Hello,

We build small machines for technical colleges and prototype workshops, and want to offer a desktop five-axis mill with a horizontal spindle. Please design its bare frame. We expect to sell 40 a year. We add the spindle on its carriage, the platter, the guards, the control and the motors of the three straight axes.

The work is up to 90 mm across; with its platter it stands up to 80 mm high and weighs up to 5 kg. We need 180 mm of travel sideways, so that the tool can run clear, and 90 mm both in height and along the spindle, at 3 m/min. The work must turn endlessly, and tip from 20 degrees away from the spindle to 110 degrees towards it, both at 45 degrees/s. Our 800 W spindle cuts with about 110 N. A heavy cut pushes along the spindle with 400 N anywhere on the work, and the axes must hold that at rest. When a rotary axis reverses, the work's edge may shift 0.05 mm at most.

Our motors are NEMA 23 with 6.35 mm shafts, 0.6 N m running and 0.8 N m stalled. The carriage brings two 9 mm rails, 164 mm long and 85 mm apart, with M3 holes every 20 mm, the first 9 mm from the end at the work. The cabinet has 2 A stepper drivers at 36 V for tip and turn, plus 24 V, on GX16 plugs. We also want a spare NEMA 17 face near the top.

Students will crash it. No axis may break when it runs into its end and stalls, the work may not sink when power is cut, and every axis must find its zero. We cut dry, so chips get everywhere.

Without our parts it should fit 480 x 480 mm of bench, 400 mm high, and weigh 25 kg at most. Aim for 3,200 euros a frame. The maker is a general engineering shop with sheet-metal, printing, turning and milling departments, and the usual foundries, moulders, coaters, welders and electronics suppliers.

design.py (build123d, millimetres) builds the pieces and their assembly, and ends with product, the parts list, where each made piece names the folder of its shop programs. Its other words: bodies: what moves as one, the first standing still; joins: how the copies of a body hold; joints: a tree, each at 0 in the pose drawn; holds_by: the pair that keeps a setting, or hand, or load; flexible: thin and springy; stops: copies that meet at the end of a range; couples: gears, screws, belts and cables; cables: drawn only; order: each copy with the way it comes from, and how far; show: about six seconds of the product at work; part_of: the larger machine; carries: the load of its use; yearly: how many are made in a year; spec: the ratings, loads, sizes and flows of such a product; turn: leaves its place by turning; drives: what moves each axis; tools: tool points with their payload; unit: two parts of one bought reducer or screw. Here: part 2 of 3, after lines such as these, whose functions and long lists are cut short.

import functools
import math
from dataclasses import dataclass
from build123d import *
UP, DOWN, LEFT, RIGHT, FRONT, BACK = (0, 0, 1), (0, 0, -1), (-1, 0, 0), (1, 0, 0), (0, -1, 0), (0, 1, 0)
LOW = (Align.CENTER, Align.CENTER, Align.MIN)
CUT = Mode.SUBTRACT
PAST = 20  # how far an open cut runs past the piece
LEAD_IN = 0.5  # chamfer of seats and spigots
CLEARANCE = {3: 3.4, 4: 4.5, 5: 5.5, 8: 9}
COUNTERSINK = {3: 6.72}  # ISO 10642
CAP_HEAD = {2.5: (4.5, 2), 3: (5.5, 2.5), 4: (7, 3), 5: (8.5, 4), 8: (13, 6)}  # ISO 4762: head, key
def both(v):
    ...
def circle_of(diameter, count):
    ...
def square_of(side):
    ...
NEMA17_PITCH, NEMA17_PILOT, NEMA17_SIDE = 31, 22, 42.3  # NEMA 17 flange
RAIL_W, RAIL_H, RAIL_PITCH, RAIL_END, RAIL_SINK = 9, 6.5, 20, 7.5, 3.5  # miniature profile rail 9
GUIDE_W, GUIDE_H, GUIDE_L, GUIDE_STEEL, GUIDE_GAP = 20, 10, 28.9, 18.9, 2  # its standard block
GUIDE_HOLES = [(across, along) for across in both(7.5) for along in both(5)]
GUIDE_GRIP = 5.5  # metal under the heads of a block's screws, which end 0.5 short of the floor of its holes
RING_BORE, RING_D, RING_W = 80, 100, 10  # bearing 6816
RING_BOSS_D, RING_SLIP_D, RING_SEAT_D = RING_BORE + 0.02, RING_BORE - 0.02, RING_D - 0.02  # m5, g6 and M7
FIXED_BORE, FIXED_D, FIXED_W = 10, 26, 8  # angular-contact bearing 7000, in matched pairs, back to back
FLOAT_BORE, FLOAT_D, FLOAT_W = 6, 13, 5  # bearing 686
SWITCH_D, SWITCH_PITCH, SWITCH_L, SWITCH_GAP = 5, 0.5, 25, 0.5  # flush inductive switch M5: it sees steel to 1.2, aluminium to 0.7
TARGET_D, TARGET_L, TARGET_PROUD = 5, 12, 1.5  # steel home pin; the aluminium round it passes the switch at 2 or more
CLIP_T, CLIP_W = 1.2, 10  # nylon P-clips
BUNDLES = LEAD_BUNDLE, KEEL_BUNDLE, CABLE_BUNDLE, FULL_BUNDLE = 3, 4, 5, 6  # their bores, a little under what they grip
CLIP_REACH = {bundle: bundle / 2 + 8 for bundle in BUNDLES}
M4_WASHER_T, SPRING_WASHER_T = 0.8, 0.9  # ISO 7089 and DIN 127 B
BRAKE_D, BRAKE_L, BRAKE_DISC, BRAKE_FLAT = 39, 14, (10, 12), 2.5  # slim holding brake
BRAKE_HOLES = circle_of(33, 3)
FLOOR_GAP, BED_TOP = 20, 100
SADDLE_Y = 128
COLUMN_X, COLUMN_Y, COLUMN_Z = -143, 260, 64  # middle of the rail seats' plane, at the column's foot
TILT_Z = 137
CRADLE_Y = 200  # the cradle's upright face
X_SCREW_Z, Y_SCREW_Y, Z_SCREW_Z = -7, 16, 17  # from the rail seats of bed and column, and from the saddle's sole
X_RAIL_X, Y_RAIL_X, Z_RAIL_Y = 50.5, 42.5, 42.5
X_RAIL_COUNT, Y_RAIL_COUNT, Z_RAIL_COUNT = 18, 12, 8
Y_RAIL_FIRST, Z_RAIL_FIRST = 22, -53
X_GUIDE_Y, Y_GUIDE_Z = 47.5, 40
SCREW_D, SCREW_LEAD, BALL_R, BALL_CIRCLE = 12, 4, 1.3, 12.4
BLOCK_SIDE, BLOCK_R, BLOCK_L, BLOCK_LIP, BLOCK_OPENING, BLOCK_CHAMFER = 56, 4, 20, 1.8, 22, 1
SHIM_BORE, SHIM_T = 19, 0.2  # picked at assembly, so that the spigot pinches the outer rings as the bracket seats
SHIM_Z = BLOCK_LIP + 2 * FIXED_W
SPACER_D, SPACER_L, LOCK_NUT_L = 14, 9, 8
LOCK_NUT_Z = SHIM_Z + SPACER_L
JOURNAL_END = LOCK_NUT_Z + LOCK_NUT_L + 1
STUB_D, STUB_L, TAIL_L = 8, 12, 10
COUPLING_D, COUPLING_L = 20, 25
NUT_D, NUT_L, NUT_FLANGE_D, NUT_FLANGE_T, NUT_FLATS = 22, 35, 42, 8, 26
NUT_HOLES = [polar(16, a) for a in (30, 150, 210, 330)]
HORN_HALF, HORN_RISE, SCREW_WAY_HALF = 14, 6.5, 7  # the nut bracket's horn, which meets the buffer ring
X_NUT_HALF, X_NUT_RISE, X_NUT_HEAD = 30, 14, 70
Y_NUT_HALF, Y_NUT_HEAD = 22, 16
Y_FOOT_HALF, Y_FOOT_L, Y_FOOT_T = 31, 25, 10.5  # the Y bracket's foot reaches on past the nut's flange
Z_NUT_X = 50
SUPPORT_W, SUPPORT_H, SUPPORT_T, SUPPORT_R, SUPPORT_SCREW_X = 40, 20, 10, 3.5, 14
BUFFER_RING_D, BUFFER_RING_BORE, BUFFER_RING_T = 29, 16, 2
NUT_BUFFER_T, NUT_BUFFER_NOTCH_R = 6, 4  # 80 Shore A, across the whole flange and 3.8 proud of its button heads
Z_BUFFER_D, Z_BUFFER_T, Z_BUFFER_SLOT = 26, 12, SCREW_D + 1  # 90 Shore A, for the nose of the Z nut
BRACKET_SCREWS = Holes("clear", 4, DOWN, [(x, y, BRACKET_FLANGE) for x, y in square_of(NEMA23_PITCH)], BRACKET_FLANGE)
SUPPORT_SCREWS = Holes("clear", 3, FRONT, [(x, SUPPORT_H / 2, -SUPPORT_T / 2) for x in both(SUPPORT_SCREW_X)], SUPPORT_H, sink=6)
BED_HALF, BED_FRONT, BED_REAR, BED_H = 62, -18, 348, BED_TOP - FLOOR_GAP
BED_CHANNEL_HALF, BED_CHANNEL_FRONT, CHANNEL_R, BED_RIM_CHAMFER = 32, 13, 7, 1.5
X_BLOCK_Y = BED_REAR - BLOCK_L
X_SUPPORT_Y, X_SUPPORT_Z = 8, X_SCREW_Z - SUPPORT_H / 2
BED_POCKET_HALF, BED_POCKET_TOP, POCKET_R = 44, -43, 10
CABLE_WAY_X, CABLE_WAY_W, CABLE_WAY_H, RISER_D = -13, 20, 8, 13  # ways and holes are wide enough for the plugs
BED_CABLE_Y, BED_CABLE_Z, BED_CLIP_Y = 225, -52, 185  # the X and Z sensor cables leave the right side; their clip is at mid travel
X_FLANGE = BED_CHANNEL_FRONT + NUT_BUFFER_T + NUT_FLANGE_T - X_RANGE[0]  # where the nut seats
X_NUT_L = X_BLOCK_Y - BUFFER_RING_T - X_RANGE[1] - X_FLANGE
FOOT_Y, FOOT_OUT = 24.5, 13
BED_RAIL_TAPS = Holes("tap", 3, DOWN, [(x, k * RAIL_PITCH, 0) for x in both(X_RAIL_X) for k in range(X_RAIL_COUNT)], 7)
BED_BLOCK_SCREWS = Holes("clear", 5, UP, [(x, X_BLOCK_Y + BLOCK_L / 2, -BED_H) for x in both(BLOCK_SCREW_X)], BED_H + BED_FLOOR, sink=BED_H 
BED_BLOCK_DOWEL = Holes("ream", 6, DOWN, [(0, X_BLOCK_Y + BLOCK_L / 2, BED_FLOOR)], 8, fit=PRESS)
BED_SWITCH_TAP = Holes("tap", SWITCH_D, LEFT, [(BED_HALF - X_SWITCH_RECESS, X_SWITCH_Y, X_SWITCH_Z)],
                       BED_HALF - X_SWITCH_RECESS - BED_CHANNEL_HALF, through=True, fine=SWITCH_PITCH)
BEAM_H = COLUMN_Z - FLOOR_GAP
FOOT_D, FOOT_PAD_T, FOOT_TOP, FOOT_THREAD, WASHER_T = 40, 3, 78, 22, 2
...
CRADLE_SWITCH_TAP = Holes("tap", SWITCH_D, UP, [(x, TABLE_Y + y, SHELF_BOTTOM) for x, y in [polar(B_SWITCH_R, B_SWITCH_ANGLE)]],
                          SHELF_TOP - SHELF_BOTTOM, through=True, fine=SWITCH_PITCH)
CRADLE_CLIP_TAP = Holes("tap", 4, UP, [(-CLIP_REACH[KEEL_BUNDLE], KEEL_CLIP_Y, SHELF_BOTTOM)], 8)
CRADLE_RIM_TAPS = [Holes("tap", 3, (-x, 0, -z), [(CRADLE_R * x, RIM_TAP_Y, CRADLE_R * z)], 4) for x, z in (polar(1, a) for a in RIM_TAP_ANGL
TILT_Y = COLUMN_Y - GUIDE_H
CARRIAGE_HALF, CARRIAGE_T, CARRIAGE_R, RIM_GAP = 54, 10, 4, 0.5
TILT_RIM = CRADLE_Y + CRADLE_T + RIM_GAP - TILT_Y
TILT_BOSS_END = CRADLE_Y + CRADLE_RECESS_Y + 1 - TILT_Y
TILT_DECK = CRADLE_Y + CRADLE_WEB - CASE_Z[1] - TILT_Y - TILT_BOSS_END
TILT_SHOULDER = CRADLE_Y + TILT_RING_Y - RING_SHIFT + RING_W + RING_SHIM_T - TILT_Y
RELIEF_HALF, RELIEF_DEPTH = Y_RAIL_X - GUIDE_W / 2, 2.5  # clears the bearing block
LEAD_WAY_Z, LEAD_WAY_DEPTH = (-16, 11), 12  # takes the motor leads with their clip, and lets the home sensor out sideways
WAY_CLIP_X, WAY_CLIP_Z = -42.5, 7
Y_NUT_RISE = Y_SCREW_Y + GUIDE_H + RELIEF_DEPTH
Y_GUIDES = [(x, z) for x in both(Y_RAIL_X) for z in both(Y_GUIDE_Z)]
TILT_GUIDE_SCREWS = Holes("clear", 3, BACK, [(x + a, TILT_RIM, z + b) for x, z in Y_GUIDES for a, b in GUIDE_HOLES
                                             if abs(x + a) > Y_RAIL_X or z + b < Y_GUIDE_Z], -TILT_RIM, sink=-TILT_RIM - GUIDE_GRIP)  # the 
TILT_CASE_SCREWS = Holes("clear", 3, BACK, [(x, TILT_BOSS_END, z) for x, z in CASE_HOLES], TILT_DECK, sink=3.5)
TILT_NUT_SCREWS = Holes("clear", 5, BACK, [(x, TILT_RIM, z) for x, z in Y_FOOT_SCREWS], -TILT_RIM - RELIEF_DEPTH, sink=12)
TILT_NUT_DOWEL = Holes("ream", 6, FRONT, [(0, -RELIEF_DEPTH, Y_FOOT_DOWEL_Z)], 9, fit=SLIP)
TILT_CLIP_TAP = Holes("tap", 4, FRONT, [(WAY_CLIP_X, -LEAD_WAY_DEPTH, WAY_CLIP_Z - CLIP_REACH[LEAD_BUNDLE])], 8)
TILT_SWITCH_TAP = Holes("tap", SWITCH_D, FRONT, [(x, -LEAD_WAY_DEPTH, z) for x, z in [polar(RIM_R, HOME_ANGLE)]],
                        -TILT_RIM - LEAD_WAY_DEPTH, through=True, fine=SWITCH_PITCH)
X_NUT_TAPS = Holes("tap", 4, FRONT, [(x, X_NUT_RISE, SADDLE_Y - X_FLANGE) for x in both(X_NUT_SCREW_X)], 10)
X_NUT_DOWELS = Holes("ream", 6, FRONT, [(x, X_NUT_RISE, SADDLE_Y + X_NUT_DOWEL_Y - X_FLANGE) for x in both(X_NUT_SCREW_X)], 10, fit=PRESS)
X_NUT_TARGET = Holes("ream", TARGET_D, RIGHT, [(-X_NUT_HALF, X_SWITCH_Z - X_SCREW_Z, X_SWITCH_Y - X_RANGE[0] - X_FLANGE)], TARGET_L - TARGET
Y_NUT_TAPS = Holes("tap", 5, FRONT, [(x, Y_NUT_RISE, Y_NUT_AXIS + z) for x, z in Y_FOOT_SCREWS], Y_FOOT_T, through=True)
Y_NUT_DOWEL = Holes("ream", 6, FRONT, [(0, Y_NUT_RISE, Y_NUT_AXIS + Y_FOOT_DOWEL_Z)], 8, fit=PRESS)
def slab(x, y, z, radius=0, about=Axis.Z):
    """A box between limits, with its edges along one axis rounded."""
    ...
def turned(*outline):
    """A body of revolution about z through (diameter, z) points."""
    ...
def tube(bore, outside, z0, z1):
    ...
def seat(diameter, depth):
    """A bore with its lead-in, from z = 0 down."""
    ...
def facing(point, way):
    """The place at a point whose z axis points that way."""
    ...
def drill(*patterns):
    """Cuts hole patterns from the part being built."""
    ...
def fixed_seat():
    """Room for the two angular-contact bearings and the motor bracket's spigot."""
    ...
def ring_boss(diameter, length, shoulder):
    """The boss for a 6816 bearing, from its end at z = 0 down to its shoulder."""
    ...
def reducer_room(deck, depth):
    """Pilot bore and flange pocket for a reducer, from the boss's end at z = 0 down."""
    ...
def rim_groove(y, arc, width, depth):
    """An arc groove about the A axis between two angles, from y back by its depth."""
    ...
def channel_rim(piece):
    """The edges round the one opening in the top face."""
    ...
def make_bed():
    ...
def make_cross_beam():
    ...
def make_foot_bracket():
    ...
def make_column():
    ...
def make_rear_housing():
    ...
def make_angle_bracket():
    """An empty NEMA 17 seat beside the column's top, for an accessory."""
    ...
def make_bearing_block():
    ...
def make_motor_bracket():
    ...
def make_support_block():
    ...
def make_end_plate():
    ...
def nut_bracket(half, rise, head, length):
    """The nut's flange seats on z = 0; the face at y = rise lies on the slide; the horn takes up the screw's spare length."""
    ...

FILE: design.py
def make_x_nut_bracket():
    with BuildPart() as bracket:
        add(nut_bracket(X_NUT_HALF, X_NUT_RISE, X_NUT_HEAD, X_NUT_L))
        drill(X_NUT_TAPS, X_NUT_DOWELS, X_NUT_TARGET)
    return bracket.part


def make_y_nut_bracket():
    with BuildPart() as bracket:
        add(nut_bracket(Y_NUT_HALF, Y_NUT_RISE, Y_NUT_HEAD, Y_NUT_L))
        add(slab(both(Y_FOOT_HALF), (Y_NUT_RISE - Y_FOOT_T, Y_NUT_RISE), (Y_NUT_HEAD - Y_FOOT_L, Y_NUT_HEAD)))
        drill(Y_NUT_TAPS, Y_NUT_DOWEL)
    return bracket.part


def make_saddle():
    tail, shoulder = BLOCK_SIDE / 2, Z_RAIL_Y - RAIL_W / 2
    run = LEDGE_HALF - SADDLE_HALF
    (_, front_end), (rear_start, rear_end) = LEDGES
    with BuildPart() as saddle:
        with BuildSketch(Plane.YZ.offset(SADDLE_FRONT)):  # section with the two rail seats
            Polygon((0, SADDLE_BELLY), (SADDLE_HALF, SADDLE_BELLY), (SADDLE_HALF, Z_SEAT - SADDLE_BEVEL), (SADDLE_HALF - SADDLE_BEVEL, Z_SEAT),
                    (shoulder, Z_SEAT), (shoulder, SADDLE_TOP), (0, SADDLE_TOP), align=None)
            mirror(about=Plane.YZ)
        extrude(amount=SADDLE_TAPER[1] - SADDLE_FRONT + CHANNEL_R, dir=RIGHT)
        with BuildSketch(Plane.XY.offset(SADDLE_BELLY)) as plan:
            Polygon((SADDLE_FRONT, 0), (SADDLE_REAR, 0), (SADDLE_REAR, tail), (SADDLE_TAPER[1], tail), (SADDLE_TAPER[0], SADDLE_HALF),
                    (SADDLE_FRONT + SADDLE_CORNER, SADDLE_HALF), (SADDLE_FRONT, SADDLE_HALF - SADDLE_CORNER), align=None)
            fillet(plan.vertices().sort_by_distance((SADDLE_TAPER[1], tail, 0))[0], POCKET_R)
            mirror(about=Plane.XZ)
        extrude(amount=BLOCK_SIDE, dir=UP, mode=Mode.INTERSECT)
        add(slab((Z_BLOCK_X, SADDLE_REAR), both(tail), (Z_SCREW_Z - tail, SADDLE_TOP)))
        with BuildSketch(Plane.XY.offset(SADDLE_BELLY)) as sole:  # ledges over the guide blocks
            Polygon((SADDLE_FRONT, 0), (SADDLE_TAPER[0], 0), (SADDLE_TAPER[0], SADDLE_HALF), (rear_end + run, SADDLE_HALF), (rear_end, LEDGE_HALF),
                    (rear_start, LEDGE_HALF), (rear_start - run, SADDLE_HALF), (front_end + run, SADDLE_HALF), (front_end, LEDGE_HALF),
                    (SADDLE_FRONT + LEDGE_CORNER, LEDGE_HALF), (SADDLE_FRONT, LEDGE_HALF - LEDGE_CORNER), align=None)
            fillet([sole.vertices().sort_by_distance((x, SADDLE_HALF, 0))[0] for x in (front_end + run, rear_start - run, rear_end + run)], POCKET_R)
            mirror(about=Plane.XZ)
        extrude(amount=GUIDE_GRIP - SADDLE_BELLY, dir=UP)
        # screw channel with its anvil, the cheeks at its mouth, and the notch for the end plate
        add(slab((SADDLE_CHANNEL_FRONT, Z_BLOCK_X), both(SADDLE_CHANNEL_HALF), (Z_SCREW_Z + ANVIL_RISE, SADDLE_TOP), CHANNEL_R), mode=CUT)
        chamfer(channel_rim(saddle), SADDLE_RIM_CHAMFER)
        add(slab((ANVIL_X, Z_BLOCK_X), both(SADDLE_CHANNEL_HALF), (SADDLE_FLOOR, SADDLE_TOP), CHANNEL_R), mode=CUT)
        add(slab((END_X, 0), both(END_HALF), (CHEEK_TOP, SADDLE_TOP)), mode=CUT)
        add(slab((END_X, 0), both(SCREW_WAY_HALF), (Z_SCREW_Z - SCREW_WAY_HALF, SADDLE_TOP)), mode=CUT)
        add(slab((SADDLE_FRONT, END_X), both(END_HALF), (0, SADDLE_TOP + PAST), END_R, Axis.X), mode=CUT)
        for side in both(1):
            for span in SIDE_POCKETS:
                add(slab(span, (side * SIDE_POCKET_Y, side * LEDGE_HALF), (GUIDE_GRIP, SIDE_POCKET_TOP), SIDE_POCKET_R, Axis.Y), mode=CUT)
            # underside: seats of the blocks (the front pair against a shoulder) and ways for the rails
            for span in GUIDE_SEATS:
                add(slab(span, (side * GUIDE_POCKET_Y, side * (LEDGE_HALF + PAST)), (SADDLE_BELLY, 0), SIDE_POCKET_R), mode=CUT)
            add(slab([side * X_RAIL_X + w for w in both(RAIL_WAY_HALF)], both(LEDGE_HALF), (SADDLE_BELLY, RAIL_WAY_TOP)), mode=CUT)
        add(slab(both(X_NUT_SLOT_HALF), both(LEDGE_HALF), (SADDLE_BELLY, X_NUT_SEAT)), mode=CUT)
        with Locations(facing((Z_BLOCK_X, 0, Z_SCREW_Z), RIGHT)):
            add(fixed_seat(), mode=CUT)
        add(slab(Z_SWITCH_SEAT_X, (tail, LEDGE_HALF), [Z_SCREW_Z + h for h in both(Z_SWITCH_SEAT_H / 2)], SIDE_POCKET_R, Axis.Y), mode=CUT)
        drill(SADDLE_RAIL_TAPS, SADDLE_GUIDE_SCREWS, SADDLE_NUT_SCREWS, SADDLE_NUT_DOWELS, SADDLE_BRACKET_TAPS, SADDLE_END_TAPS,
              SADDLE_SWITCH_TAP, SADDLE_CLIP_TAP)
    return saddle.part


def make_tilt_housing():
    with BuildPart() as housing:
        with BuildSketch(Plane.XZ):
            Circle(CRADLE_R)
        extrude(amount=-TILT_RIM)
        with BuildSketch(Plane.XZ) as plate:
            RectangleRounded(2 * CARRIAGE_HALF, 2 * CARRIAGE_HALF, CARRIAGE_R)
            Circle(CRADLE_R)
            fillet([v for v in plate.vertices() if 0.01 < min(abs(v.X), abs(v.Y)) < Y_GUIDE_Z], POCKET_R)
        extrude(amount=CARRIAGE_T)
        with Locations(facing((0, TILT_BOSS_END, 0), FRONT)):
            add(ring_boss(RING_SLIP_D, TILT_SHOULDER - TILT_BOSS_END, TILT_RIM - TILT_SHOULDER))
            add(reducer_room(TILT_DECK, -TILT_BOSS_END), mode=CUT)
        add(slab(both(RELIEF_HALF), (-RELIEF_DEPTH, 0), both(CRADLE_R + PAST)), mode=CUT)
        add(slab((-CRADLE_R, 0), (-LEAD_WAY_DEPTH, 0), LEAD_WAY_Z), mode=CUT)
        add(rim_groove(TILT_RIM, STOP_ARC, STOP_GROOVE_W, STOP_GROOVE_DEPTH), mode=CUT)  # for the stop pin
        drill(TILT_GUIDE_SCREWS, TILT_CASE_SCREWS, TILT_NUT_SCREWS, TILT_NUT_DOWEL, TILT_CLIP_TAP, TILT_SWITCH_TAP)
    return housing.part


def shelf_edge():
    """The chamfer round the shelf; it runs out ahead of the gusset."""
    with BuildPart() as vee:
        with BuildLine() as path:
            Line((-CRADLE_R, SHELF_CHAMFER_END), (-CRADLE_R, TABLE_Y))
            CenterArc((0, TABLE_Y), CRADLE_R, 180, 180)
            Line((CRADLE_R, TABLE_Y), (CRADLE_R, SHELF_CHAMFER_END))
        with BuildSketch(Plane.XZ.offset(-SHELF_CHAMFER_END)):
            with Locations((-CRADLE_R, SHELF_TOP)):
                RegularPolygon(SHELF_CHAMFER, 4)
        sweep(path=path.line)
        with Locations(*[(x, SHELF_CHAMFER_END, SHELF_TOP - SHELF_CHAMFER) for x in both(CRADLE_R)]):
            Cone(0, SHELF_CHAMFER, SHELF_CHAMFER, align=LOW)
    return vee.part


def make_cradle():
    face_r, boss_end = CRADLE_R - CRADLE_BEVEL, TABLE_Z + NOSE_Z
    with BuildPart() as cradle:
        with BuildSketch(Plane.XY.offset(SHELF_BOTTOM)):  # the shelf
            with BuildLine():
                Polyline((CRADLE_R, TABLE_Y), (CRADLE_R, CRADLE_T), (-CRADLE_R, CRADLE_T), (-CRADLE_R, TABLE_Y))
                CenterArc((0, TABLE_Y), CRADLE_R, 180, 180)
            make_face()
        extrude(amount=SHELF_TOP - SHELF_BOTTOM)
        chamfer(cradle.edges().group_by(Axis.Z)[0].sort_by(Axis.Y)[:-1], KEEL_CHAMFER)
        add(shelf_edge(), mode=CUT)
        with BuildSketch() as rim:  # the upright's round head
            Rectangle(CRADLE_R, CRADLE_T, align=Align.MIN)
            chamfer(rim.vertices().sort_by_distance((CRADLE_R, 0, 0))[0], CRADLE_BEVEL)
        revolve(axis=Axis((0, 0, 0), FRONT), revolution_arc=180)
        add(slab(both(CRADLE_R), (GUSSET_END, CRADLE_T), (SHELF_TOP, 0)))
        with Locations(facing((0, -GUSSET_R, 0), RIGHT)):  # the face and its bevel sweep down into the shelf
            add(turned((0, -CRADLE_R), (2 * (GUSSET_R + CRADLE_BEVEL), -CRADLE_R), (2 * GUSSET_R, -face_r),
                       (2 * GUSSET_R, face_r), (2 * (GUSSET_R + CRADLE_BEVEL), CRADLE_R), (0, CRADLE_R)), mode=CUT)
        add(slab(both(HEAD_NOTCH_HALF), (-PAST, 0), (HEAD_NOTCH_Z, 0), HEAD_NOTCH_R), mode=CUT)
        with Locations((0, TABLE_Y, boss_end)):
            add(ring_boss(RING_BOSS_D, RING_W, boss_end - RING_W - SHELF_TOP))
            add(reducer_room(BOSS_DECK, boss_end - SHELF_BOTTOM), mode=CUT)
        with Locations(facing((0, CRADLE_T, 0), BACK)):  # the back caps the tilt bearing
            add(seat(RING_SEAT_D, CRADLE_T - TILT_RING_Y), mode=CUT)
            Hole(CRADLE_RECESS_D / 2, CRADLE_T - CRADLE_RECESS_Y)
            Hole(CRADLE_WEB_D / 2, CRADLE_T - CRADLE_WEB)
        # relief along the home sensor's track, so that it sees only the pin; it drains through the keel
        add(rim_groove(CRADLE_T - HOME_RELIEF_DEPTH, HOME_ARC, HOME_RELIEF_W, HOME_RELIEF_DEPTH), mode=CUT)
        add(slab(both(DRAIN_HALF), (CRADLE_T - HOME_RELIEF_DEPTH, CRADLE_T), (SHELF_BOTTOM, -RIM_R)), mode=CUT)
        drill(CRADLE_OUTPUT_SCREWS, CRADLE_CASE_SCREWS, CRADLE_TARGET, CRADLE_STOP_PIN, CRADLE_SWITCH_TAP, CRADLE_CLIP_TAP, *CRADLE_RIM_TAPS)
    return cradle.part


ADAPTER_BORE = [(NEMA17_PILOT + 2 * LEAD_IN, 0), (NEMA17_PILOT, LEAD_IN), (NEMA17_PILOT, ADAPTER_PILOT_DEPTH), (SEAL_D, ADAPTER_PILOT_DEPTH),
                (SEAL_D, SEAL_BOSS_H - LEAD_IN), (SEAL_D + 2 * LEAD_IN, SEAL_BOSS_H), (SEAL_BOSS_D, SEAL_BOSS_H), (SEAL_BOSS_D, ADAPTER_FLOOR), (GEAR_D, ADAPTER_FLOOR),
                (GEAR_D, ADAPTER_H - O_RING_SEAT_DEPTH), (O_RING_SEAT, ADAPTER_H - O_RING_SEAT_DEPTH), (O_RING_SEAT, ADAPTER_H)]


def make_motor_adapter():
    with BuildPart() as adapter:
        add(turned((CASE_D, 0), (CASE_D, ADAPTER_H), *ADAPTER_BORE[::-1]))
        drill(ADAPTER_CASE_TAPS, ADAPTER_MOTOR_SCREWS)
    return adapter.part


SPACER_BORE = FIXED_BORE + 0.1


def make_bearing_spacer():
    with BuildPart() as spacer:
        Cylinder(SPACER_D / 2, SPACER_L, align=LOW)
        Hole(SPACER_BORE / 2)
    return spacer.part


def make_buffer_ring():
    with BuildPart() as ring:
        with BuildSketch():
            Circle(BUFFER_RING_D / 2)
            Circle(BUFFER_RING_BORE / 2, mode=CUT)
            with Locations((0, -NUT_FLATS / 2)):  # a flat clears the saddle's floor
                Rectangle(BUFFER_RING_D, PAST, align=(Align.CENTER, Align.MAX), mode=CUT)
        extrude(amount=BUFFER_RING_T)
    return ring.part


def make_nut_buffer():
    reach = PAST / 2 - NUT_BUFFER_NOTCH_R
    with BuildPart() as buffer:
        with BuildSketch():
            Circle(NUT_FLANGE_D / 2)
            Rectangle(NUT_FLANGE_D, NUT_FLATS, mode=Mode.INTERSECT)
            Circle(BUFFER_RING_BORE / 2, mode=CUT)
            with Locations(*[(x + math.copysign(reach, x), y + math.copysign(reach, y)) for x, y in NUT_HOLES]):  # notches for the screw heads
                RectangleRounded(PAST, PAST, NUT_BUFFER_NOTCH_R, mode=CUT)
        extrude(amount=NUT_BUFFER_T)
    return buffer.part


def make_z_buffer():
    """An open ring: it is dropped over the screw and turned under it."""
    with BuildPart() as buffer:
        with BuildSketch():
            Circle(Z_BUFFER_D / 2)
            SlotCenterPoint((0, PAST / 2), (0, 0), Z_BUFFER_SLOT, mode=CUT)
            with Locations((0, ANVIL_RISE)):
                Rectangle(Z_BUFFER_D, PAST, align=(Align.CENTER, Align.MIN), mode=CUT)
        extrude(amount=Z_BUFFER_T)
    return buffer.part


PANEL_HOLES = ([(x, y, CLEARANCE[3]) for x, y in PANEL_SCREWS] + [(x, BOARD_Y + y, CLEARANCE[3]) for x, y in BOARD_SCREWS]
               + [(0, y, SOCKET_D + 0.2) for y in SOCKET_Y] + [(0, GROMMET_Y, GROMMET_HOLE)])


def make_connector_plate():
    with BuildPart() as plate:
        with BuildSketch():
            RectangleRounded(PANEL_W, PANEL_H, BLOCK_R)
            for x, y, d in PANEL_HOLES:
                with Locations((x, y)):
                    Circle(d / 2, mode=CUT)
        extrude(amount=PANEL_T)
    return plate.part


def make_sensor_board():
    with BuildPart() as board:
        with BuildSketch():
            Rectangle(BOARD_W, BOARD_H)
            with Locations(*BOARD_SCREWS):
                Circle(1.6, mode=CUT)
        extrude(amount=BOARD_T)
    return board.part


# ================================================================ bought pieces
@functools.cache
def make_cap_screw(size, length):
    head, key = CAP_HEAD[size]
    with BuildPart() as screw:
        add(turned((0, -length), (0.76 * size, -length), (size, 0.12 * size - length), (size, 0), (head, 0), (head, 0.9 * size), (0.9 * head, size), (0, size)))
        with BuildSketch(Plane.XY.offset(size)):
            RegularPolygon(key / 2, 6, major_radius=False)
        extrude(amount=-0.55 * size, mode=CUT)
    return screw.part


def make_button_screw(size, length):
    with BuildPart() as screw:
        add(turned((0, -length), (size, -length), (size, 0), (1.9 * size, 0), (1.9 * size, 0.1 * size), (1.5 * size, 0.35 * size), (0.8 * size, 0.55 * size), (0, 0.55 * size)))
        with BuildSketch(Plane.XY.offset(0.55 * size)):
            RegularPolygon(1.25, 6, major_radius=False)
        extrude(amount=-0.4 * size, mode=CUT)
    return screw.part


def make_countersunk_screw(size, length):
    head = COUNTERSINK[size]
    with BuildPart() as screw:
        add(turned((0, -length), (0.8 * size, -length), (size, 0.1 * size - length), (size, (size - head) / 2), (head, 0), (0, 0)))
        with BuildSketch():
            RegularPolygon(1, 6, major_radius=False)
        extrude(amount=-0.44 * size, mode=CUT)
    return screw.part


def make_dowel(d, length):
    return turned((0, 0), (0.8 * d, 0), (d, 0.1 * d), (d, length - 0.1 * d), (0.8 * d, length), (0, length))


def make_hex_nut(bore, flats, height):
    with BuildPart() as nut:
        add(turned((bore, 0), (0.98 * flats, 0), (1.2 * flats, 0.05 * flats), (1.2 * flats, height - 0.05 * flats), (0.98 * flats, height), (bore, height)))
        with BuildSketch():
            RegularPolygon(flats / 2, 6, major_radius=False)
        extrude(amount=height, mode=Mode.INTERSECT)
    return nut.part


def make_foot_nut():
    with BuildPart() as nut:
        add(make_hex_nut(10, 16, 8.4))
        add(turned((10, 8.4), (15, 8.4), (15, 10.3), (12.8, 11.4), (10, 11.4)))  # the collar round the nylon ring
    return nut.part


def make_foot():
    with BuildPart() as foot:
        add(turned((0, FOOT_PAD_T), (FOOT_D, FOOT_PAD_T), (FOOT_D, 7), (FOOT_D - 4, 9), (18, 11), (10, 11), (10, FOOT_TOP - 1), (8, FOOT_TOP), (0, FOOT_TOP)))
        with BuildSketch(Plane.XY.offset(11)):
            RegularPolygon(7, 6, major_radius=False)
        extrude(amount=5)
    return foot.part


def rail_bar(length, play):
    """The rail's section with its two ball tracks, grown by the play, along y."""
    w, waist, h = RAIL_W / 2 + play, 3.7 + play, RAIL_H
    with BuildPart() as bar:
        with BuildSketch(Plane.XZ):
            Polygon((0, -play), (w, -play), (w, 0.45 * h), (waist, 0.58 * h), (waist, 0.68 * h), (w, 0.8 * h), (w, 0.95 * h + play),
                    (w - 0.05 * h, h + play), (0, h + play), align=None)
            mirror(about=Plane.YZ)
        extrude(amount=length / 2, both=True)
    return bar.part


def rail_length(count):
    return (count - 1) * RAIL_PITCH + 2 * RAIL_END

def make_rail(count):
    with BuildPart() as rail:
        add(rail_bar(rail_length(count), 0))
        with Locations((0, 0, RAIL_H)):
            with GridLocations(1, RAIL_PITCH, 1, count):
                CounterBoreHole(1.75, 3, RAIL_SINK)
    return rail.part


def make_guide_block():
    """Steel body, end caps and balls in one"""
    with BuildPart() as block:
        add(slab(both(GUIDE_W / 2), both(GUIDE_STEEL / 2), (GUIDE_GAP, GUIDE_H)))
        add(slab(both(GUIDE_W / 2 - 0.3), both(GUIDE_L / 2), (GUIDE_GAP, GUIDE_H - 0.4)))  # end caps and wipers
        add(rail_bar(GUIDE_L, 0.05), mode=CUT)
        with Locations(*[(x, y, GUIDE_H) for x, y in GUIDE_HOLES]):
            Hole(1.5, 3)
    return block.part


@functools.cache
def ball_thread_turn():
    """One lead of the screw with its right-hand ball groove."""
    with BuildPart() as groove:
        with BuildLine() as path:
            Helix(SCREW_LEAD, SCREW_LEAD, BALL_CIRCLE / 2)
        with BuildSketch(Plane.XZ):
            with Locations((BALL_CIRCLE / 2, 0)):
                Circle(BALL_R)
        sweep(path=path.line, is_frenet=True)
    with BuildPart() as turn:
        Cylinder(SCREW_D / 2, SCREW_LEAD, align=LOW, rotation=(0, 0, 90))
        for k in (-1, 0, 1):
            with Locations((0, 0, k * SCREW_LEAD)):
                add(groove.part, mode=CUT)
    return turn.part


def make_ball_screw(span, tail_length=TAIL_L, flat=0):
    """span: from the bearing block's inner face to the floating bearing; flat: length of the flat at the tail's end."""
    count = int((span - 2) // SCREW_LEAD)
    start = 1 - span
    end = start + count * SCREW_LEAD
    stub_end, tail_end, journal = JOURNAL_END + STUB_L, -span - tail_length, FLOAT_BORE + 0.005  # k5
    head = turned((0, end), (SCREW_D, end), (SCREW_D, BLOCK_LIP), (FIXED_BORE, BLOCK_LIP), (FIXED_BORE, JOURNAL_END), (STUB_D, JOURNAL_END),
                  (STUB_D, stub_end - LEAD_IN), (STUB_D - 2 * LEAD_IN, stub_end), (0, stub_end))
    tail = turned((0, tail_end), (journal - 2 * LEAD_IN, tail_end), (journal, tail_end + LEAD_IN), (journal, -span), (8, -span), (8, start), (0, start))
    if flat:
        tail -= slab(both(FLOAT_BORE), (BRAKE_FLAT, FLOAT_BORE), (tail_end, tail_end + flat))
    turns = [Pos(0, 0, start + k * SCREW_LEAD) * ball_thread_turn() for k in range(count)]
    with BuildPart() as screw:
        add(tail.fuse(*turns, glue=True))
        add(head)
    return screw.part


def make_ball_nut():
    body, end = NUT_D - 0.02, NUT_L - NUT_FLANGE_T
    with BuildPart() as nut:
        with BuildSketch():
            Circle(NUT_FLANGE_D / 2)
            Rectangle(NUT_FLANGE_D, NUT_FLATS, mode=Mode.INTERSECT)
            with Locations(*NUT_HOLES):
                Circle(CLEARANCE[4] / 2, mode=CUT)
        extrude(amount=-NUT_FLANGE_T)
        add(turned((0, 0), (body, 0), (body, end - 0.8), (body - 1.6, end), (0, end)))
        Hole(SCREW_D / 2 + 0.05)
        with Locations((0, 0, -NUT_FLANGE_T), (0, 0, end)):  # seats of the wipers
            Cylinder(8.5, 2, mode=CUT)
    return nut.part


def ball_race(bore, outside, width):
    """The room in which a bearing's balls run."""
    with BuildPart() as race:
        with Locations((0, 0, width / 2)):
            Torus((bore + outside) / 4, 0.13 * (outside - bore) + 0.01)
    return race.part


def make_inner_ring(bore, outside, width):
    with BuildPart() as ring:
        add(tube(bore, bore + 0.32 * (outside - bore), 0, width))
        add(ball_race(bore, outside, width), mode=CUT)
    return ring.part


def make_outer_ring(bore, outside, width):
    """With both shields, which lie a little under the faces."""
    gap, land = bore + 0.32 * (outside - bore) + 0.1, outside - 0.32 * (outside - bore)
    with BuildPart() as ring:
        add(turned((gap, 0.4), (land, 0.4), (land, 0), (outside - 0.6, 0), (outside, 0.3), (outside, width - 0.3), (outside - 0.6, width),
                   (land, width), (land, width - 0.4), (gap, width - 0.4), (gap, width - 0.6), (land, width - 0.6), (land, 0.6), (gap, 0.6)))
        add(ball_race(bore, outside, width), mode=CUT)
    return ring.part


def make_angular_outer_ring():
    """One shoulder is relieved; the full one, the ring's back, lies toward +z."""
    with BuildPart() as ring:
        add(make_outer_ring(FIXED_BORE, FIXED_D, FIXED_W))
        add(tube(0, 22, 0.6, FIXED_W / 2), mode=CUT)
    return ring.part


def make_ball_cage(bore, outside, width, count):
    circle, ball = (bore + outside) / 2, 0.13 * (outside - bore)
    with BuildPart() as cage:
        add(tube(circle - ball, circle + ball, width / 2 - 0.4, width / 2 + 0.4))
        with Locations((0, 0, width / 2)):
            with PolarLocations(circle / 2, count, start_angle=180 / count):
                Sphere(ball)
    return cage.part


def make_small_outer_ring():
    """Outer ring, balls and shields of a 686 in one"""
    return turned((8.3, 0.3), (11, 0.3), (11, 0), (FLOAT_D, 0), (FLOAT_D, FLOAT_W), (11, FLOAT_W), (11, FLOAT_W - 0.3), (8.3, FLOAT_W - 0.3))


def make_brake_magnet():
    """Coil, sprung armature, spacers and cover plate, without current; z = 0 is the mounting face."""
    with BuildPart() as magnet:
        add(tube(13, BRAKE_D, 0, BRAKE_L))
        add(tube(0, BRAKE_D, *BRAKE_DISC), mode=CUT)
        with Locations(*BRAKE_HOLES):
            Cylinder(2.5, BRAKE_L, align=LOW)
            Hole(CLEARANCE[3] / 2)
    return magnet.part


def make_brake_disc():
    with BuildPart() as disc:
        add(tube(0, 27, *BRAKE_DISC))
        add(tube(0, 11, 5, BRAKE_L - 1))
        add(d_shaft(FLOAT_BORE + 0.04, BRAKE_FLAT + 0.02, 0, BRAKE_L), mode=CUT)
    return disc.part


def make_coupling():
    """Both hubs and the disc pack in one, without the clamp screws"""
    with BuildPart() as coupling:
        add(turned((STUB_D, 0), (COUPLING_D, 0), (COUPLING_D, 10), (COUPLING_D - 3, 10), (COUPLING_D - 3, 15), (COUPLING_D, 15),
                   (COUPLING_D, COUPLING_L), (6.35, COUPLING_L), (6.35, COUPLING_L / 2), (STUB_D, COUPLING_L / 2)))
        for hub in ((0, 9), (COUPLING_L - 9, COUPLING_L)):  # slit and screw recess of each hub
            add(slab((0, COUPLING_D), both(0.4), hub), mode=CUT)
            with Locations(facing((6.5, 3, sum(hub) / 2), BACK)):
                Cylinder(2.3, COUPLING_D, align=LOW, mode=CUT)
    return coupling.part


def roller_race(play):
    """The square groove of the reducer's crossed rollers."""
    return turned((32 - 2 * play, -7), (37, -9.5 - play), (42 + 2 * play, -7), (37, -4.5 + play))


def make_reducer_case():
    nose = NOSE_D - 0.02
    with BuildPart() as case:
        add(turned((38, CASE_Z[0]), (CASE_D, CASE_Z[0]), (CASE_D, CASE_Z[1]), (nose, CASE_Z[1]), (nose, NOSE_Z - LEAD_IN),
                   (nose - 2 * LEAD_IN, NOSE_Z), (42, NOSE_Z), (42, -3.5), (38, -3.5)))
        add(roller_race(0), mode=CUT)
        with Locations(*CASE_HOLES):
            Hole(CLEARANCE[3] / 2)
    return case.part


def make_reducer_output():
    with BuildPart() as output:
        add(turned((PLUG_D, -10), (36, -10), (36, -1.5), (OUTPUT_D, -1.5), (OUTPUT_D, 0), (OUTPUT_BORE + 1, 0), (OUTPUT_BORE, -LEAD_IN),
                   (OUTPUT_BORE, PLUG_Z), (PLUG_D, PLUG_Z)))
        add(roller_race(0.05), mode=CUT)
        with Locations(*OUTPUT_HOLES):
            Hole(1.5, 7)
    return output.part


def make_reducer_cup():
    """The flexspline; its 200 teeth are the band at the mouth"""
    mouth = GEAR_Z + 0.5
    return turned((PLUG_D, -12), (22, -12), (22, -11.4), (34.4, -11.4), (34.4, mouth), (35.8, mouth), (35.8, CASE_Z[0]), (35.2, CASE_Z[0]),
                  (35.2, -11), (22, -11), (22, -10), (PLUG_D, -10))


def d_shaft(diameter, flat, z0, z1):
    with BuildPart() as shaft:
        with BuildSketch(Plane.XY.offset(z0)):
            Circle(diameter / 2)
            with Locations((0, flat)):
                Rectangle(diameter, diameter, align=(Align.CENTER, Align.MIN), mode=CUT)
        extrude(amount=z1 - z0)
    return shaft.part


def make_reducer_cam():
    """The wave generator with its thin ball bearing, drawn round"""
    low, high = GEAR_Z + 0.5, CASE_Z[0]
    with BuildPart() as cam:
        add(turned((2.7, low), (27, low), (27, low + 1), (32, low + 1), (32, low), (34.3, low), (34.3, high), (32, high), (32, high - 1),
                   (27, high - 1), (27, high), (12, high), (12, CAM_TOP), (2.7, CAM_TOP)))
        add(tube(0, SEAL_BOSS_D + 1, low, MOTOR_Z + SEAL_BOSS_H + 0.4), mode=CUT)
        add(d_shaft(MOTOR_SHAFT_D + 0.02, MOTOR_FLAT + 0.01, low, MOTOR_Z + MOTOR_SHAFT_L), mode=CUT)
    return cam.part


def make_motor_plug():
    """With a key on one side and a grip at the mouth; without its contacts"""
    half, inner, mouth = PH_W / 2 - PH_WALL, PH_H / 2 - PH_WALL, PH_L - MOTOR_L
    with BuildPart() as plug:
        add(slab(both(half), [PH_Y + h for h in both(inner)], (2 - MOTOR_L, mouth)))
        add(slab(both(2), (PH_Y - PH_H / 2, PH_Y), (4 - MOTOR_L, mouth)))
        add(slab(both(PH_W / 2), (PH_Y - PH_H / 2, PH_Y + inner), (mouth, mouth + 2)))
    return plug.part


def make_stepper_stator():
    with BuildPart() as stator:
        add(slab(both(NEMA17_SIDE / 2), both(NEMA17_SIDE / 2), (-MOTOR_L, 0)))
        chamfer(stator.edges().filter_by(Axis.Z), 4.5)
        Cylinder(NEMA17_PILOT / 2 - 0.02, 2, align=LOW)
        Hole(MOTOR_SHAFT_D / 2 + 0.05)
        add(tube(0, 26, 8 - MOTOR_L, -7), mode=CUT)
        add(slab(both(PH_W / 2), [PH_Y + h for h in both(PH_H / 2)], (-MOTOR_L, PH_L - MOTOR_L)))
        add(make_motor_plug(), mode=CUT)
        with Locations(*square_of(NEMA17_PITCH)):
            Hole(1.5, 4.5)
    return stator.part


def make_stepper_rotor():
    with BuildPart() as rotor:
        add(tube(0, MOTOR_SHAFT_D, 1 - MOTOR_L, MOTOR_FLAT_Z))
        add(tube(0, 25.6, 8.2 - MOTOR_L, -7.2))
        add(d_shaft(MOTOR_SHAFT_D, MOTOR_FLAT, MOTOR_FLAT_Z, MOTOR_SHAFT_L))
        with Locations((0, 0, MOTOR_SHAFT_L)):
            Hole(1.25, 7)
    return rotor.part


def make_socket(pins):
    """Shell, insulator and pins of a GX16 in one"""
    places = circle_of(SOCKET_PINS_D, 7) + [(0, 0)] if pins == 8 else circle_of(SOCKET_PINS_D, pins)
    with BuildPart() as socket:
        add(turned((0, -7.5), (SOCKET_D, -7.5), (SOCKET_D, -2.5), (19, -2.5), (19, 0), (SOCKET_D, 0), (SOCKET_D, 11.5), (13.2, 11.5), (13.2, 1), (0, 1)))
        with Locations(*[(x, y, SOCKET_CUPS) for x, y in places]):
            Cylinder(0.75, 21.5, align=LOW)
    return socket.part


def make_grommet():
    with BuildPart() as grommet:
        with Locations((0, 0, -GROMMET_LIP), (0, 0, GROMMET_GROOVE)):
            Cylinder(GROMMET_D / 2, GROMMET_LIP, align=LOW)
        fillet(grommet.edges(), 0.4 * GROMMET_LIP)
        Cylinder(GROMMET_HOLE / 2, GROMMET_GROOVE, align=LOW)
        Hole(GROMMET_BORE / 2)
    return grommet.part


def make_p_clip(bundle):
    with BuildPart() as clip:
        with BuildSketch(Plane.XZ):
            Rectangle(CLIP_REACH[bundle] + CLIP_W / 2, 2 * CLIP_T, align=Align.MIN)
            with Locations((0, bundle / 2 + CLIP_T)):
                Circle(bundle / 2 + CLIP_T)
                Circle(bundle / 2, mode=CUT)
        extrude(amount=CLIP_W / 2, both=True)
        with Locations((CLIP_REACH[bundle], 0)):
            Hole(2.2)
    return clip.part


def make_standoff():
    flats = 5.5
    with BuildPart() as standoff:
        Cylinder(0.59 * flats, STANDOFF_L, align=LOW)
        chamfer(standoff.edges().filter_by(GeomType.CIRCLE), 0.08 * flats)
        with BuildSketch():
            RegularPolygon(flats / 2, 6, major_radius=False, rotation=30)
        extrude(amount=STANDOFF_L, mode=Mode.INTERSECT)
        Hole(1.5)
    return standoff.part


def make_spring_washer():
    with BuildPart() as washer:
        add(tube(4.6, 7.6, 0, SPRING_WASHER_T))
        with Locations(Location((3.8, 0, SPRING_WASHER_T / 2), (30, 0, 0))):  # the slanting split
            Box(3.8, 0.3, 4 * SPRING_WASHER_T, mode=CUT)
    return washer.part


# ================================================================ places
def frame_at(origin, x_dir, z_dir):
    return Plane(origin=origin, x_dir=x_dir, z_dir=z_dir).location


BED_AT = Pos(0, 0, BED_TOP)
COLUMN_AT = Pos(COLUMN_X, COLUMN_Y, COLUMN_Z)
SADDLE_AT = Pos(0, SADDLE_Y, BED_TOP + GUIDE_H)
TILT_AT = Pos(COLUMN_X, TILT_Y, TILT_Z)
CRADLE_AT = Pos(COLUMN_X, CRADLE_Y, TILT_Z)
DRIVES = X_DRIVE, Y_DRIVE, Z_DRIVE = (BED_AT * frame_at((0, X_BLOCK_Y, X_SCREW_Z), LEFT, BACK),
                                      COLUMN_AT * frame_at((0, Y_SCREW_Y, Y_BLOCK_Z), LEFT, UP),
                                      SADDLE_AT * frame_at((Z_BLOCK_X, 0, Z_SCREW_Z), BACK, RIGHT))
SPANS = X_SPAN, Y_SPAN, Z_SPAN = X_BLOCK_Y - X_SUPPORT_Y, Y_BLOCK_Z - SUPPORT_T, Z_BLOCK_X - END_X
FIXED_PAIRS = [at * facing((0, 0, BLOCK_LIP + FIXED_W), way) * Pos(0, 0, -FIXED_W) for at in DRIVES for way in (UP, DOWN)]  # back to back
TAILS = [at * Pos(0, 0, -span) for at, span in zip(DRIVES, SPANS)]
NUTS = X_NUT, Y_NUT, Z_NUT = (BED_AT * frame_at((0, X_FLANGE, X_SCREW_Z), LEFT, BACK),
                              COLUMN_AT * frame_at((0, Y_SCREW_Y, Y_FLANGE), LEFT, UP),
                              SADDLE_AT * frame_at((Z_NUT_X, 0, Z_SCREW_Z), FRONT, LEFT))
ANVIL = SADDLE_AT * frame_at((ANVIL_X, 0, Z_SCREW_Z), BACK, RIGHT)
UNITS = A_UNIT, B_UNIT = CRADLE_AT * frame_at((0, CRADLE_WEB, 0), LEFT, FRONT), CRADLE_AT * frame_at((0, TABLE_Y, TABLE_Z), LEFT, UP)
MOTORS = A_MOTOR, B_MOTOR = [at * Pos(0, 0, MOTOR_Z) for at in UNITS]
RINGS = [CRADLE_AT * facing((0, TILT_RING_Y, 0), BACK), B_UNIT * Pos(0, 0, NOSE_Z - RING_W)]  # the second one's outer ring takes the platter
INNER_RINGS, RING_CAGES = [[RINGS[0] * Pos(0, 0, -shift), RINGS[1]] for shift in (RING_SHIFT, RING_SHIFT / 2)]
FOOT_BRACKETS = [frame_at((s * BED_HALF, FOOT_Y, COLUMN_Z), (s, 0, 0), UP) for s in both(1)]
FOOT_NUTS = [at * Pos(FOOT_OUT, 0, 0) for at in FOOT_BRACKETS] + [COLUMN_AT * Pos(x, y, 0) for x, y in BEAM_FEET]
BRAKE_AT = COLUMN_AT * frame_at((0, Y_SCREW_Y, -BEAM_DECK), RIGHT, DOWN)
PANEL_AT = COLUMN_AT * frame_at((0, HOUSING_BACK, PANEL_Z), LEFT, BACK)
BOARD_AT = PANEL_AT * frame_at((0, BOARD_Y, -STANDOFF_L), LEFT, DOWN)
SOCKETS = [PANEL_AT * Pos(0, y, 0) for y in SOCKET_Y]
CLIPS = {"Column clip-1": (COLUMN_AT * CLIP_AT, FULL_BUNDLE),
         "Lead clip-1": (TILT_AT * frame_at((WAY_CLIP_X, -LEAD_WAY_DEPTH, WAY_CLIP_Z), DOWN, BACK), LEAD_BUNDLE),
         "Lead clip-2": (SADDLE_AT * frame_at((SADDLE_CLIP_X, SADDLE_CLIP_Y, SADDLE_BELLY), RIGHT, DOWN), LEAD_BUNDLE),
         "Keel clip-1": (CRADLE_AT * frame_at((0, KEEL_CLIP_Y, SHELF_BOTTOM), LEFT, DOWN), KEEL_BUNDLE),
         "Cable clip-1": (COLUMN_AT * frame_at((BEAM_CLIP_X, BEAM_CLIP_Y, CABLE_WAY_H - BEAM_H), BACK, DOWN), CABLE_BUNDLE),
         "Cable clip-2": (BED_AT * frame_at((BED_HALF, BED_CLIP_Y, BED_CABLE_Z), UP, RIGHT), CABLE_BUNDLE)}
CLIP_WASHERS = [at * Pos(CLIP_REACH[bundle], 0, 2 * CLIP_T) for at, bundle in CLIPS.values()]
# The sensors of X, Y, A, Z and B. Those of Y and Z reach out to their nuts' flanges; the others end flush with the metal.
SWITCH_HOLES = [(BED_AT, BED_SWITCH_TAP), (COLUMN_AT, COLUMN_SWITCH_TAP), (TILT_AT, TILT_SWITCH_TAP), (SADDLE_AT, SADDLE_SWITCH_TAP), (CRADLE_AT, CRADLE_SWITCH_TAP)]
SWITCH_REACH = [BED_SWITCH_TAP.depth, COLUMN_BACK - Y_SCREW_Y - NUT_FLATS / 2 - SWITCH_GAP, TILT_SWITCH_TAP.depth,
                (BLOCK_SIDE - NUT_FLANGE_D) / 2 - SWITCH_GAP, CRADLE_SWITCH_TAP.depth]


def heads(place, holes, rise=0):
    """Where the screws, nuts or pins of a hole pattern sit: on the mouth or in the counterbore, with z out of the metal."""
    return [place * facing(mouth, -Vector(holes.way)) * Pos(0, 0, rise - holes.sink) for mouth in holes.at]


SWITCHES = [heads(at, holes, -reach)[0] for (at, holes), reach in zip(SWITCH_HOLES, SWITCH_REACH)]
DOWELS = [at for place, holes in ((BED_AT, BED_BLOCK_DOWEL), (COLUMN_AT, HOUSING_BLOCK_DOWEL), (COLUMN_AT, BEAM_DOWELS), (COLUMN_AT, COLUMN_SEAM_DOWELS),
                                  (X_NUT, X_NUT_DOWELS), (Y_NUT, Y_NUT_DOWEL)) for at in heads(place, holes, -holes.depth)]
TARGETS = [heads(place, holes, -holes.depth)[0] for place, holes in ((CRADLE_AT, CRADLE_TARGET), (X_NUT, X_NUT_TARGET))]

if __name__ == "__main__":
    foot_bracket, bearing_block, motor_bracket, support_block = make_foot_bracket(), make_bearing_block(), make_motor_bracket(), make_support_block()
    adapter, spacer, buffer_ring, nut_buffer = make_motor_adapter(), make_bearing_spacer(), make_buffer_ring(), make_nut_buffer()
    foot, foot_pad, foot_washer, foot_nut = make_foot(), tube(0, FOOT_D - 2, 0, FOOT_PAD_T), tube(10.5, 20, 0, WASHER_T), make_foot_nut()
    guide, ball_nut, coupling, lock_nut = make_guide_block(), make_ball_nut(), make_coupling(), make_hex_nut(FIXED_BORE, 16, LOCK_NUT_L)
    fixed_inner, fixed_outer = make_inner_ring(FIXED_BORE, FIXED_D, FIXED_W), make_angular_outer_ring()
    float_inner, float_outer = tube(FLOAT_BORE, 8.2, 0, FLOAT_W), make_small_outer_ring()
    ring_inner, ring_outer = make_inner_ring(RING_BORE, RING_D, RING_W), make_outer_ring(RING_BORE, RING_D, RING_W)
    fixed_balls, ring_balls = make_ball_cage(FIXED_BORE, FIXED_D, FIXED_W, 10), make_ball_cage(RING_BORE, RING_D, RING_W, 33)
    case, output, cup, cam, rollers = make_reducer_case(), make_reducer_output(), make_reducer_cup(), make_reducer_cam(), roller_race(0)
    ring_gear, lip_seal, plug = tube(36, GEAR_D - 0.02, GEAR_Z, CASE_Z[0]), tube(35.6, 42, -3.5, -1.8), tube(0, PLUG_D, PLUG_Z - 4, PLUG_Z)
    stator, rotor, motor_plug, stepper_screw = make_stepper_stator(), make_stepper_rotor(), make_motor_plug(), make_countersunk_screw(3, 6)
    shaft_seal, o_ring = tube(MOTOR_SHAFT_D, SEAL_D, 0, SEAL_W), Torus(GEAR_D / 2 + 0.5, 0.5)
    shim, m4_washer = tube(SHIM_BORE, FIXED_D - 0.1, 0, SHIM_T), tube(4.3, 9, 0, M4_WASHER_T)
    dowel, target = make_dowel(6, 16), make_dowel(TARGET_D, TARGET_L)
    switch, switch_nut = tube(0, SWITCH_D, 0, SWITCH_L), make_hex_nut(SWITCH_D, 7, 2.5)
    motor_socket, socket_nut, standoff = make_socket(4), make_hex_nut(SOCKET_D, 18, 2), make_standoff()
    clip = {bundle: make_p_clip(bundle) for bundle in BUNDLES}
    screw, flange_screw = make_cap_screw, make_button_screw(4, 16)

    assembly = Compound(children=[
        BED_AT * make_bed(),  # Bed-1
        COLUMN_AT * make_cross_beam(),  # Cross beam-1
        COLUMN_AT * make_column(),  # Column-1
        COLUMN_AT * make_rear_housing(),  # Rear housing-1
        COLUMN_AT * make_angle_bracket(),  # Angle bracket-1
        SADDLE_AT * make_saddle(),  # Saddle-1
        TILT_AT * make_tilt_housing(),  # Tilt housing-1
        CRADLE_AT * make_cradle(),  # Cradle-1
        *[at * dowel for at in DOWELS],  # Dowel
        *[at * screw(8, 30) for at in heads(COLUMN_AT, BEAM_LAP_SCREWS) + heads(COLUMN_AT, BEAM_COLUMN_SCREWS) + heads(COLUMN_AT, BEAM_UPSTAND_SCREWS)],  # Beam screw
        *[at * screw(5, 25) for at in heads(COLUMN_AT, HOUSING_SEAM_SCREWS)],  # Housing screw
        *[at * screw(4, 12) for at in heads(COLUMN_AT, ANGLE_SCREWS)],  # Angle screw
        heads(COLUMN_AT, ANGLE_TOP_TAP)[0] * screw(3, 6),  # Accessory screw-1

        *[at * foot_bracket for at in FOOT_BRACKETS],  # Foot bracket
        *[at * screw(4, 12) for place in FOOT_BRACKETS for at in heads(place, FOOT_BRACKET_SCREWS)],  # Foot bracket screw
        *[Pos(at.position.X, at.position.Y, 0) * foot for at in FOOT_NUTS],  # Foot
        *[Pos(at.position.X, at.position.Y, 0) * foot_pad for at in FOOT_NUTS],  # Foot pad
        *[at * foot_washer for at in FOOT_NUTS],  # Foot washer
        *[at * Pos(0, 0, WASHER_T) * foot_nut for at in FOOT_NUTS],  # Foot nut

        *[BED_AT * Pos(x, (X_RAIL_COUNT - 1) * RAIL_PITCH / 2, 0) * make_rail(X_RAIL_COUNT) for x in both(X_RAIL_X)],  # X rail
        *[COLUMN_AT * Pos(x, 0, Y_RAIL_FIRST + (Y_RAIL_COUNT - 1) * RAIL_PITCH / 2) * Rot(90, 0, 0) * make_rail(Y_RAIL_COUNT) for x in both(Y_RAIL_X)],  # Y rail
        *[at * screw(3, 8) for at in heads(BED_AT, BED_RAIL_TAPS, RAIL_H - RAIL_SINK)],  # X rail screw
        *[at * screw(3, 8) for at in heads(COLUMN_AT, COLUMN_RAIL_TAPS, RAIL_H - RAIL_SINK)],  # Y rail screw
        *[SADDLE_AT * Pos(x, y, -GUIDE_H) * guide for x, y in X_GUIDES],  # X guide block
        *[TILT_AT * Pos(x, GUIDE_H, z) * Rot(90, 0, 0) * guide for x, z in Y_GUIDES],  # Y guide block
        *[at * screw(3, 8) for at in heads(SADDLE_AT, SADDLE_GUIDE_SCREWS)],  # Saddle screw
        *[at * screw(3, 8) for at in heads(TILT_AT, TILT_GUIDE_SCREWS)],  # Carriage screw

        X_DRIVE * make_ball_screw(X_SPAN),  # X ball screw-1
        Y_DRIVE * make_ball_screw(Y_SPAN, SUPPORT_T + BEAM_DECK + BRAKE_L, BRAKE_L),  # Y ball screw-1
        Z_DRIVE * make_ball_screw(Z_SPAN),  # Z ball screw-1
        X_NUT * ball_nut,  # X ball nut-1
        Y_NUT * ball_nut,  # Y ball nut-1
        Z_NUT * ball_nut,  # Z ball nut-1
        X_NUT * make_x_nut_bracket(),  # X nut bracket-1
        Y_NUT * make_y_nut_bracket(),  # Y nut bracket-1
        *[at * facing((x, y, -NUT_FLANGE_T), DOWN) * flange_screw for at in NUTS[:2] for x, y in NUT_HOLES],  # Flange screw
        *[at * make_button_screw(4, 12) for at in heads(SADDLE_AT, SADDLE_NUT_SCREWS)],  # X bracket screw
        *[at * screw(5, 20) for at in heads(TILT_AT, TILT_NUT_SCREWS)],  # Y bracket screw
        *[at * bearing_block for at in DRIVES[:2]],  # Bearing block
        *[at * screw(5, 25) for at in heads(BED_AT, BED_BLOCK_SCREWS) + heads(COLUMN_AT, HOUSING_BLOCK_SCREWS)],  # Block screw
        *[at * Pos(0, 0, -BUFFER_RING_T) * buffer_ring for at in DRIVES],  # Buffer ring
        *[at * Pos(0, 0, -NUT_FLANGE_T - NUT_BUFFER_T) * nut_buffer for at in NUTS[:2]],  # Nut buffer
        ANVIL * make_z_buffer(),  # Z buffer-1
        *[at * fixed_inner for at in FIXED_PAIRS],  # Fixed bearing inner ring
        *[at * fixed_outer for at in FIXED_PAIRS],  # Fixed bearing outer ring
        *[at * fixed_balls for at in FIXED_PAIRS],  # Fixed bearing balls
        *[at * Pos(0, 0, SHIM_Z) * shim for at in DRIVES],  # Bearing shim
        *[at * Pos(0, 0, LOCK_NUT_Z - SPACER_L) * spacer for at in DRIVES],  # Bearing spacer
        *[at * Pos(0, 0, LOCK_NUT_Z) * lock_nut for at in DRIVES],  # Lock nut
        *[at * Pos(0, 0, JOURNAL_END + 1) * coupling for at in DRIVES],  # Coupling
        *[at * Pos(0, 0, BLOCK_L) * motor_bracket for at in DRIVES],  # Motor bracket
        *[at * screw(4, 16) for place in DRIVES for at in heads(place * Pos(0, 0, BLOCK_L), BRACKET_SCREWS)],  # Motor bracket screw
        *[at * Pos(0, 0, -FLOAT_W) * float_inner for at in TAILS],  # Floating bearing inner ring
        *[at * Pos(0, 0, -FLOAT_W) * float_outer for at in TAILS],  # Floating bearing outer ring
        *[at * support_block for at in TAILS[:2]],  # Support block
        *[at * screw(3, 20) for place in TAILS[:2] for at in heads(place, SUPPORT_SCREWS)],  # Support screw
        TAILS[2] * make_end_plate(),  # End plate-1
        *[at * screw(3, 8) for at in heads(TAILS[2], END_PLATE_SCREWS)],  # End plate screw
        BRAKE_AT * make_brake_magnet(),  # Brake magnet-1
        BRAKE_AT * make_brake_disc(),  # Brake disc-1
        *[at * screw(3, 20) for at in heads(COLUMN_AT, BEAM_BRAKE_TAPS, BRAKE_L)],  # Brake screw

        *[at * case for at in UNITS],  # Reducer case
        *[at * ring_gear for at in UNITS],  # Circular spline
        *[at * rollers for at in UNITS],  # Crossed rollers
        *[at * lip_seal for at in UNITS],  # Reducer seal
        *[at * output for at in UNITS],  # Reducer output
        *[at * cup for at in UNITS],  # Flexspline
        *[at * cam for at in UNITS],  # Wave generator
        *[at * Pos(0, 0, CAM_TOP) * screw(2.5, 8) for at in UNITS],  # Shaft end screw
        *[at * plug for at in UNITS],  # Grease plug
        *[at * adapter for at in MOTORS],  # Motor adapter
        *[at * Pos(0, 0, ADAPTER_PILOT_DEPTH) * shaft_seal for at in MOTORS],  # Shaft seal
        *[at * Pos(0, 0, ADAPTER_H - O_RING_SEAT_DEPTH / 2) * o_ring for at in MOTORS],  # O-ring
        *[at * stator for at in MOTORS],  # Stepper stator
        *[at * rotor for at in MOTORS],  # Stepper rotor
        *[at * motor_plug for at in MOTORS],  # Motor plug
        *[at * stepper_screw for place in MOTORS for at in heads(place, ADAPTER_MOTOR_SCREWS)],  # Stepper screw
        *[at * screw(3, 20) for at in heads(CRADLE_AT, CRADLE_CASE_SCREWS)],  # Case screw
        *[at * screw(3, 16) for at in heads(TILT_AT, TILT_CASE_SCREWS)],  # Tilt case screw
        *[at * ring_inner for at in INNER_RINGS],  # Thin bearing inner ring
        *[at * ring_outer for at in RINGS],  # Thin bearing outer ring
        *[at * ring_balls for at in RING_CAGES],  # Thin bearing balls
        *[at * screw(3, 12) for at in heads(CRADLE_AT, CRADLE_OUTPUT_SCREWS)],  # Cradle screw
        INNER_RINGS[0] * Pos(0, 0, RING_W) * tube(RING_BORE + 0.1, RING_SHIM_D, 0, RING_SHIM_T),  # Preload shim-1
        heads(CRADLE_AT, CRADLE_STOP_PIN, -CRADLE_STOP_PIN.depth)[0] * make_dowel(STOP_PIN_D, 12),  # Stop pin-1
        *[at * target for at in TARGETS],  # Home pin

        *[at * switch for at in SWITCHES],  # Home sensor
        *[heads(at, holes)[0] * switch_nut for at, holes in SWITCH_HOLES],  # Sensor nut
        PANEL_AT * make_connector_plate(),  # Connector plate-1
        *[PANEL_AT * Pos(x, y, PANEL_T) * screw(3, 8) for x, y in PANEL_SCREWS],  # Plate screw
        *[at * motor_socket for at in SOCKETS[:2]],  # Motor socket
        SOCKETS[2] * make_socket(8),  # Signal socket-1

        *[at * Pos(0, 0, PANEL_T) * socket_nut for at in SOCKETS],  # Socket nut
        PANEL_AT * Pos(0, GROMMET_Y, 0) * make_grommet(),  # Grommet-1
        BOARD_AT * make_sensor_board(),  # Sensor board-1
        *[BOARD_AT * Pos(x, y, -STANDOFF_L) * standoff for x, y in BOARD_SCREWS],  # Standoff
        *[BOARD_AT * facing((x, y, -STANDOFF_L - PANEL_T), DOWN) * screw(3, 5) for x, y in BOARD_SCREWS],  # Standoff screw
        *[BOARD_AT * Pos(x, y, BOARD_T) * screw(3, 5) for x, y in BOARD_SCREWS],  # Board screw
        *[at * clip[bundle] for at, bundle in CLIPS.values() if bundle == FULL_BUNDLE],  # Column clip
        *[at * clip[bundle] for at, bundle in CLIPS.values() if bundle == LEAD_BUNDLE],  # Lead clip
        *[at * clip[bundle] for at, bundle in CLIPS.values() if bundle == KEEL_BUNDLE],  # Keel clip
        *[at * clip[bundle] for at, bundle in CLIPS.values() if bundle == CABLE_BUNDLE],  # Cable clip
        *[at * m4_washer for at in CLIP_WASHERS],  # Clip washer
        *[at * Pos(0, 0, M4_WASHER_T) * screw(4, 10) for at in CLIP_WASHERS],  # Clip screw
        COLUMN_AT * EARTH_AT * m4_washer,  # Earth washer-1
        COLUMN_AT * EARTH_AT * Pos(0, 0, M4_WASHER_T) * make_spring_washer(),  # Earth spring washer-1
        COLUMN_AT * EARTH_AT * Pos(0, 0, M4_WASHER_T + SPRING_WASHER_T) * screw(4, 10),  # Earth screw-1
    ])


# ================================================================ wiring
LEAD_D, SENSOR_CABLE_D, LOOP_CABLE_D = 1.4, 2.4, 3.2  # the Z sensor's cable is a drag chain grade
LEAD_COLOURS = ["#e2568f plastic", "#8fdcae plastic", "#3f7fdc plastic", "#8a52c8 plastic"]
LOOP_Y, LOOP_R = 110, (GUIDE_H + SADDLE_BELLY - CLIP_T - LEAD_BUNDLE / 2 - BED_CABLE_Z) / 2  # its loop rolls along the bed's right side


def via(body, place, point, way, spread=1):
    """A point on a cable's way, given in a piece's frame; spread: how far the leads of a bundle lie from its middle."""
    return body, (place * Pos(point)).position, ((place * Pos(way)).position - place.position).normalized(), spread


def sensor_cable(route, d=SENSOR_CABLE_D):
    return {"d": d, "finish": "#4a3f8c plastic", "through": [[body, list(point), list(way)] for body, point, way, _ in route]}
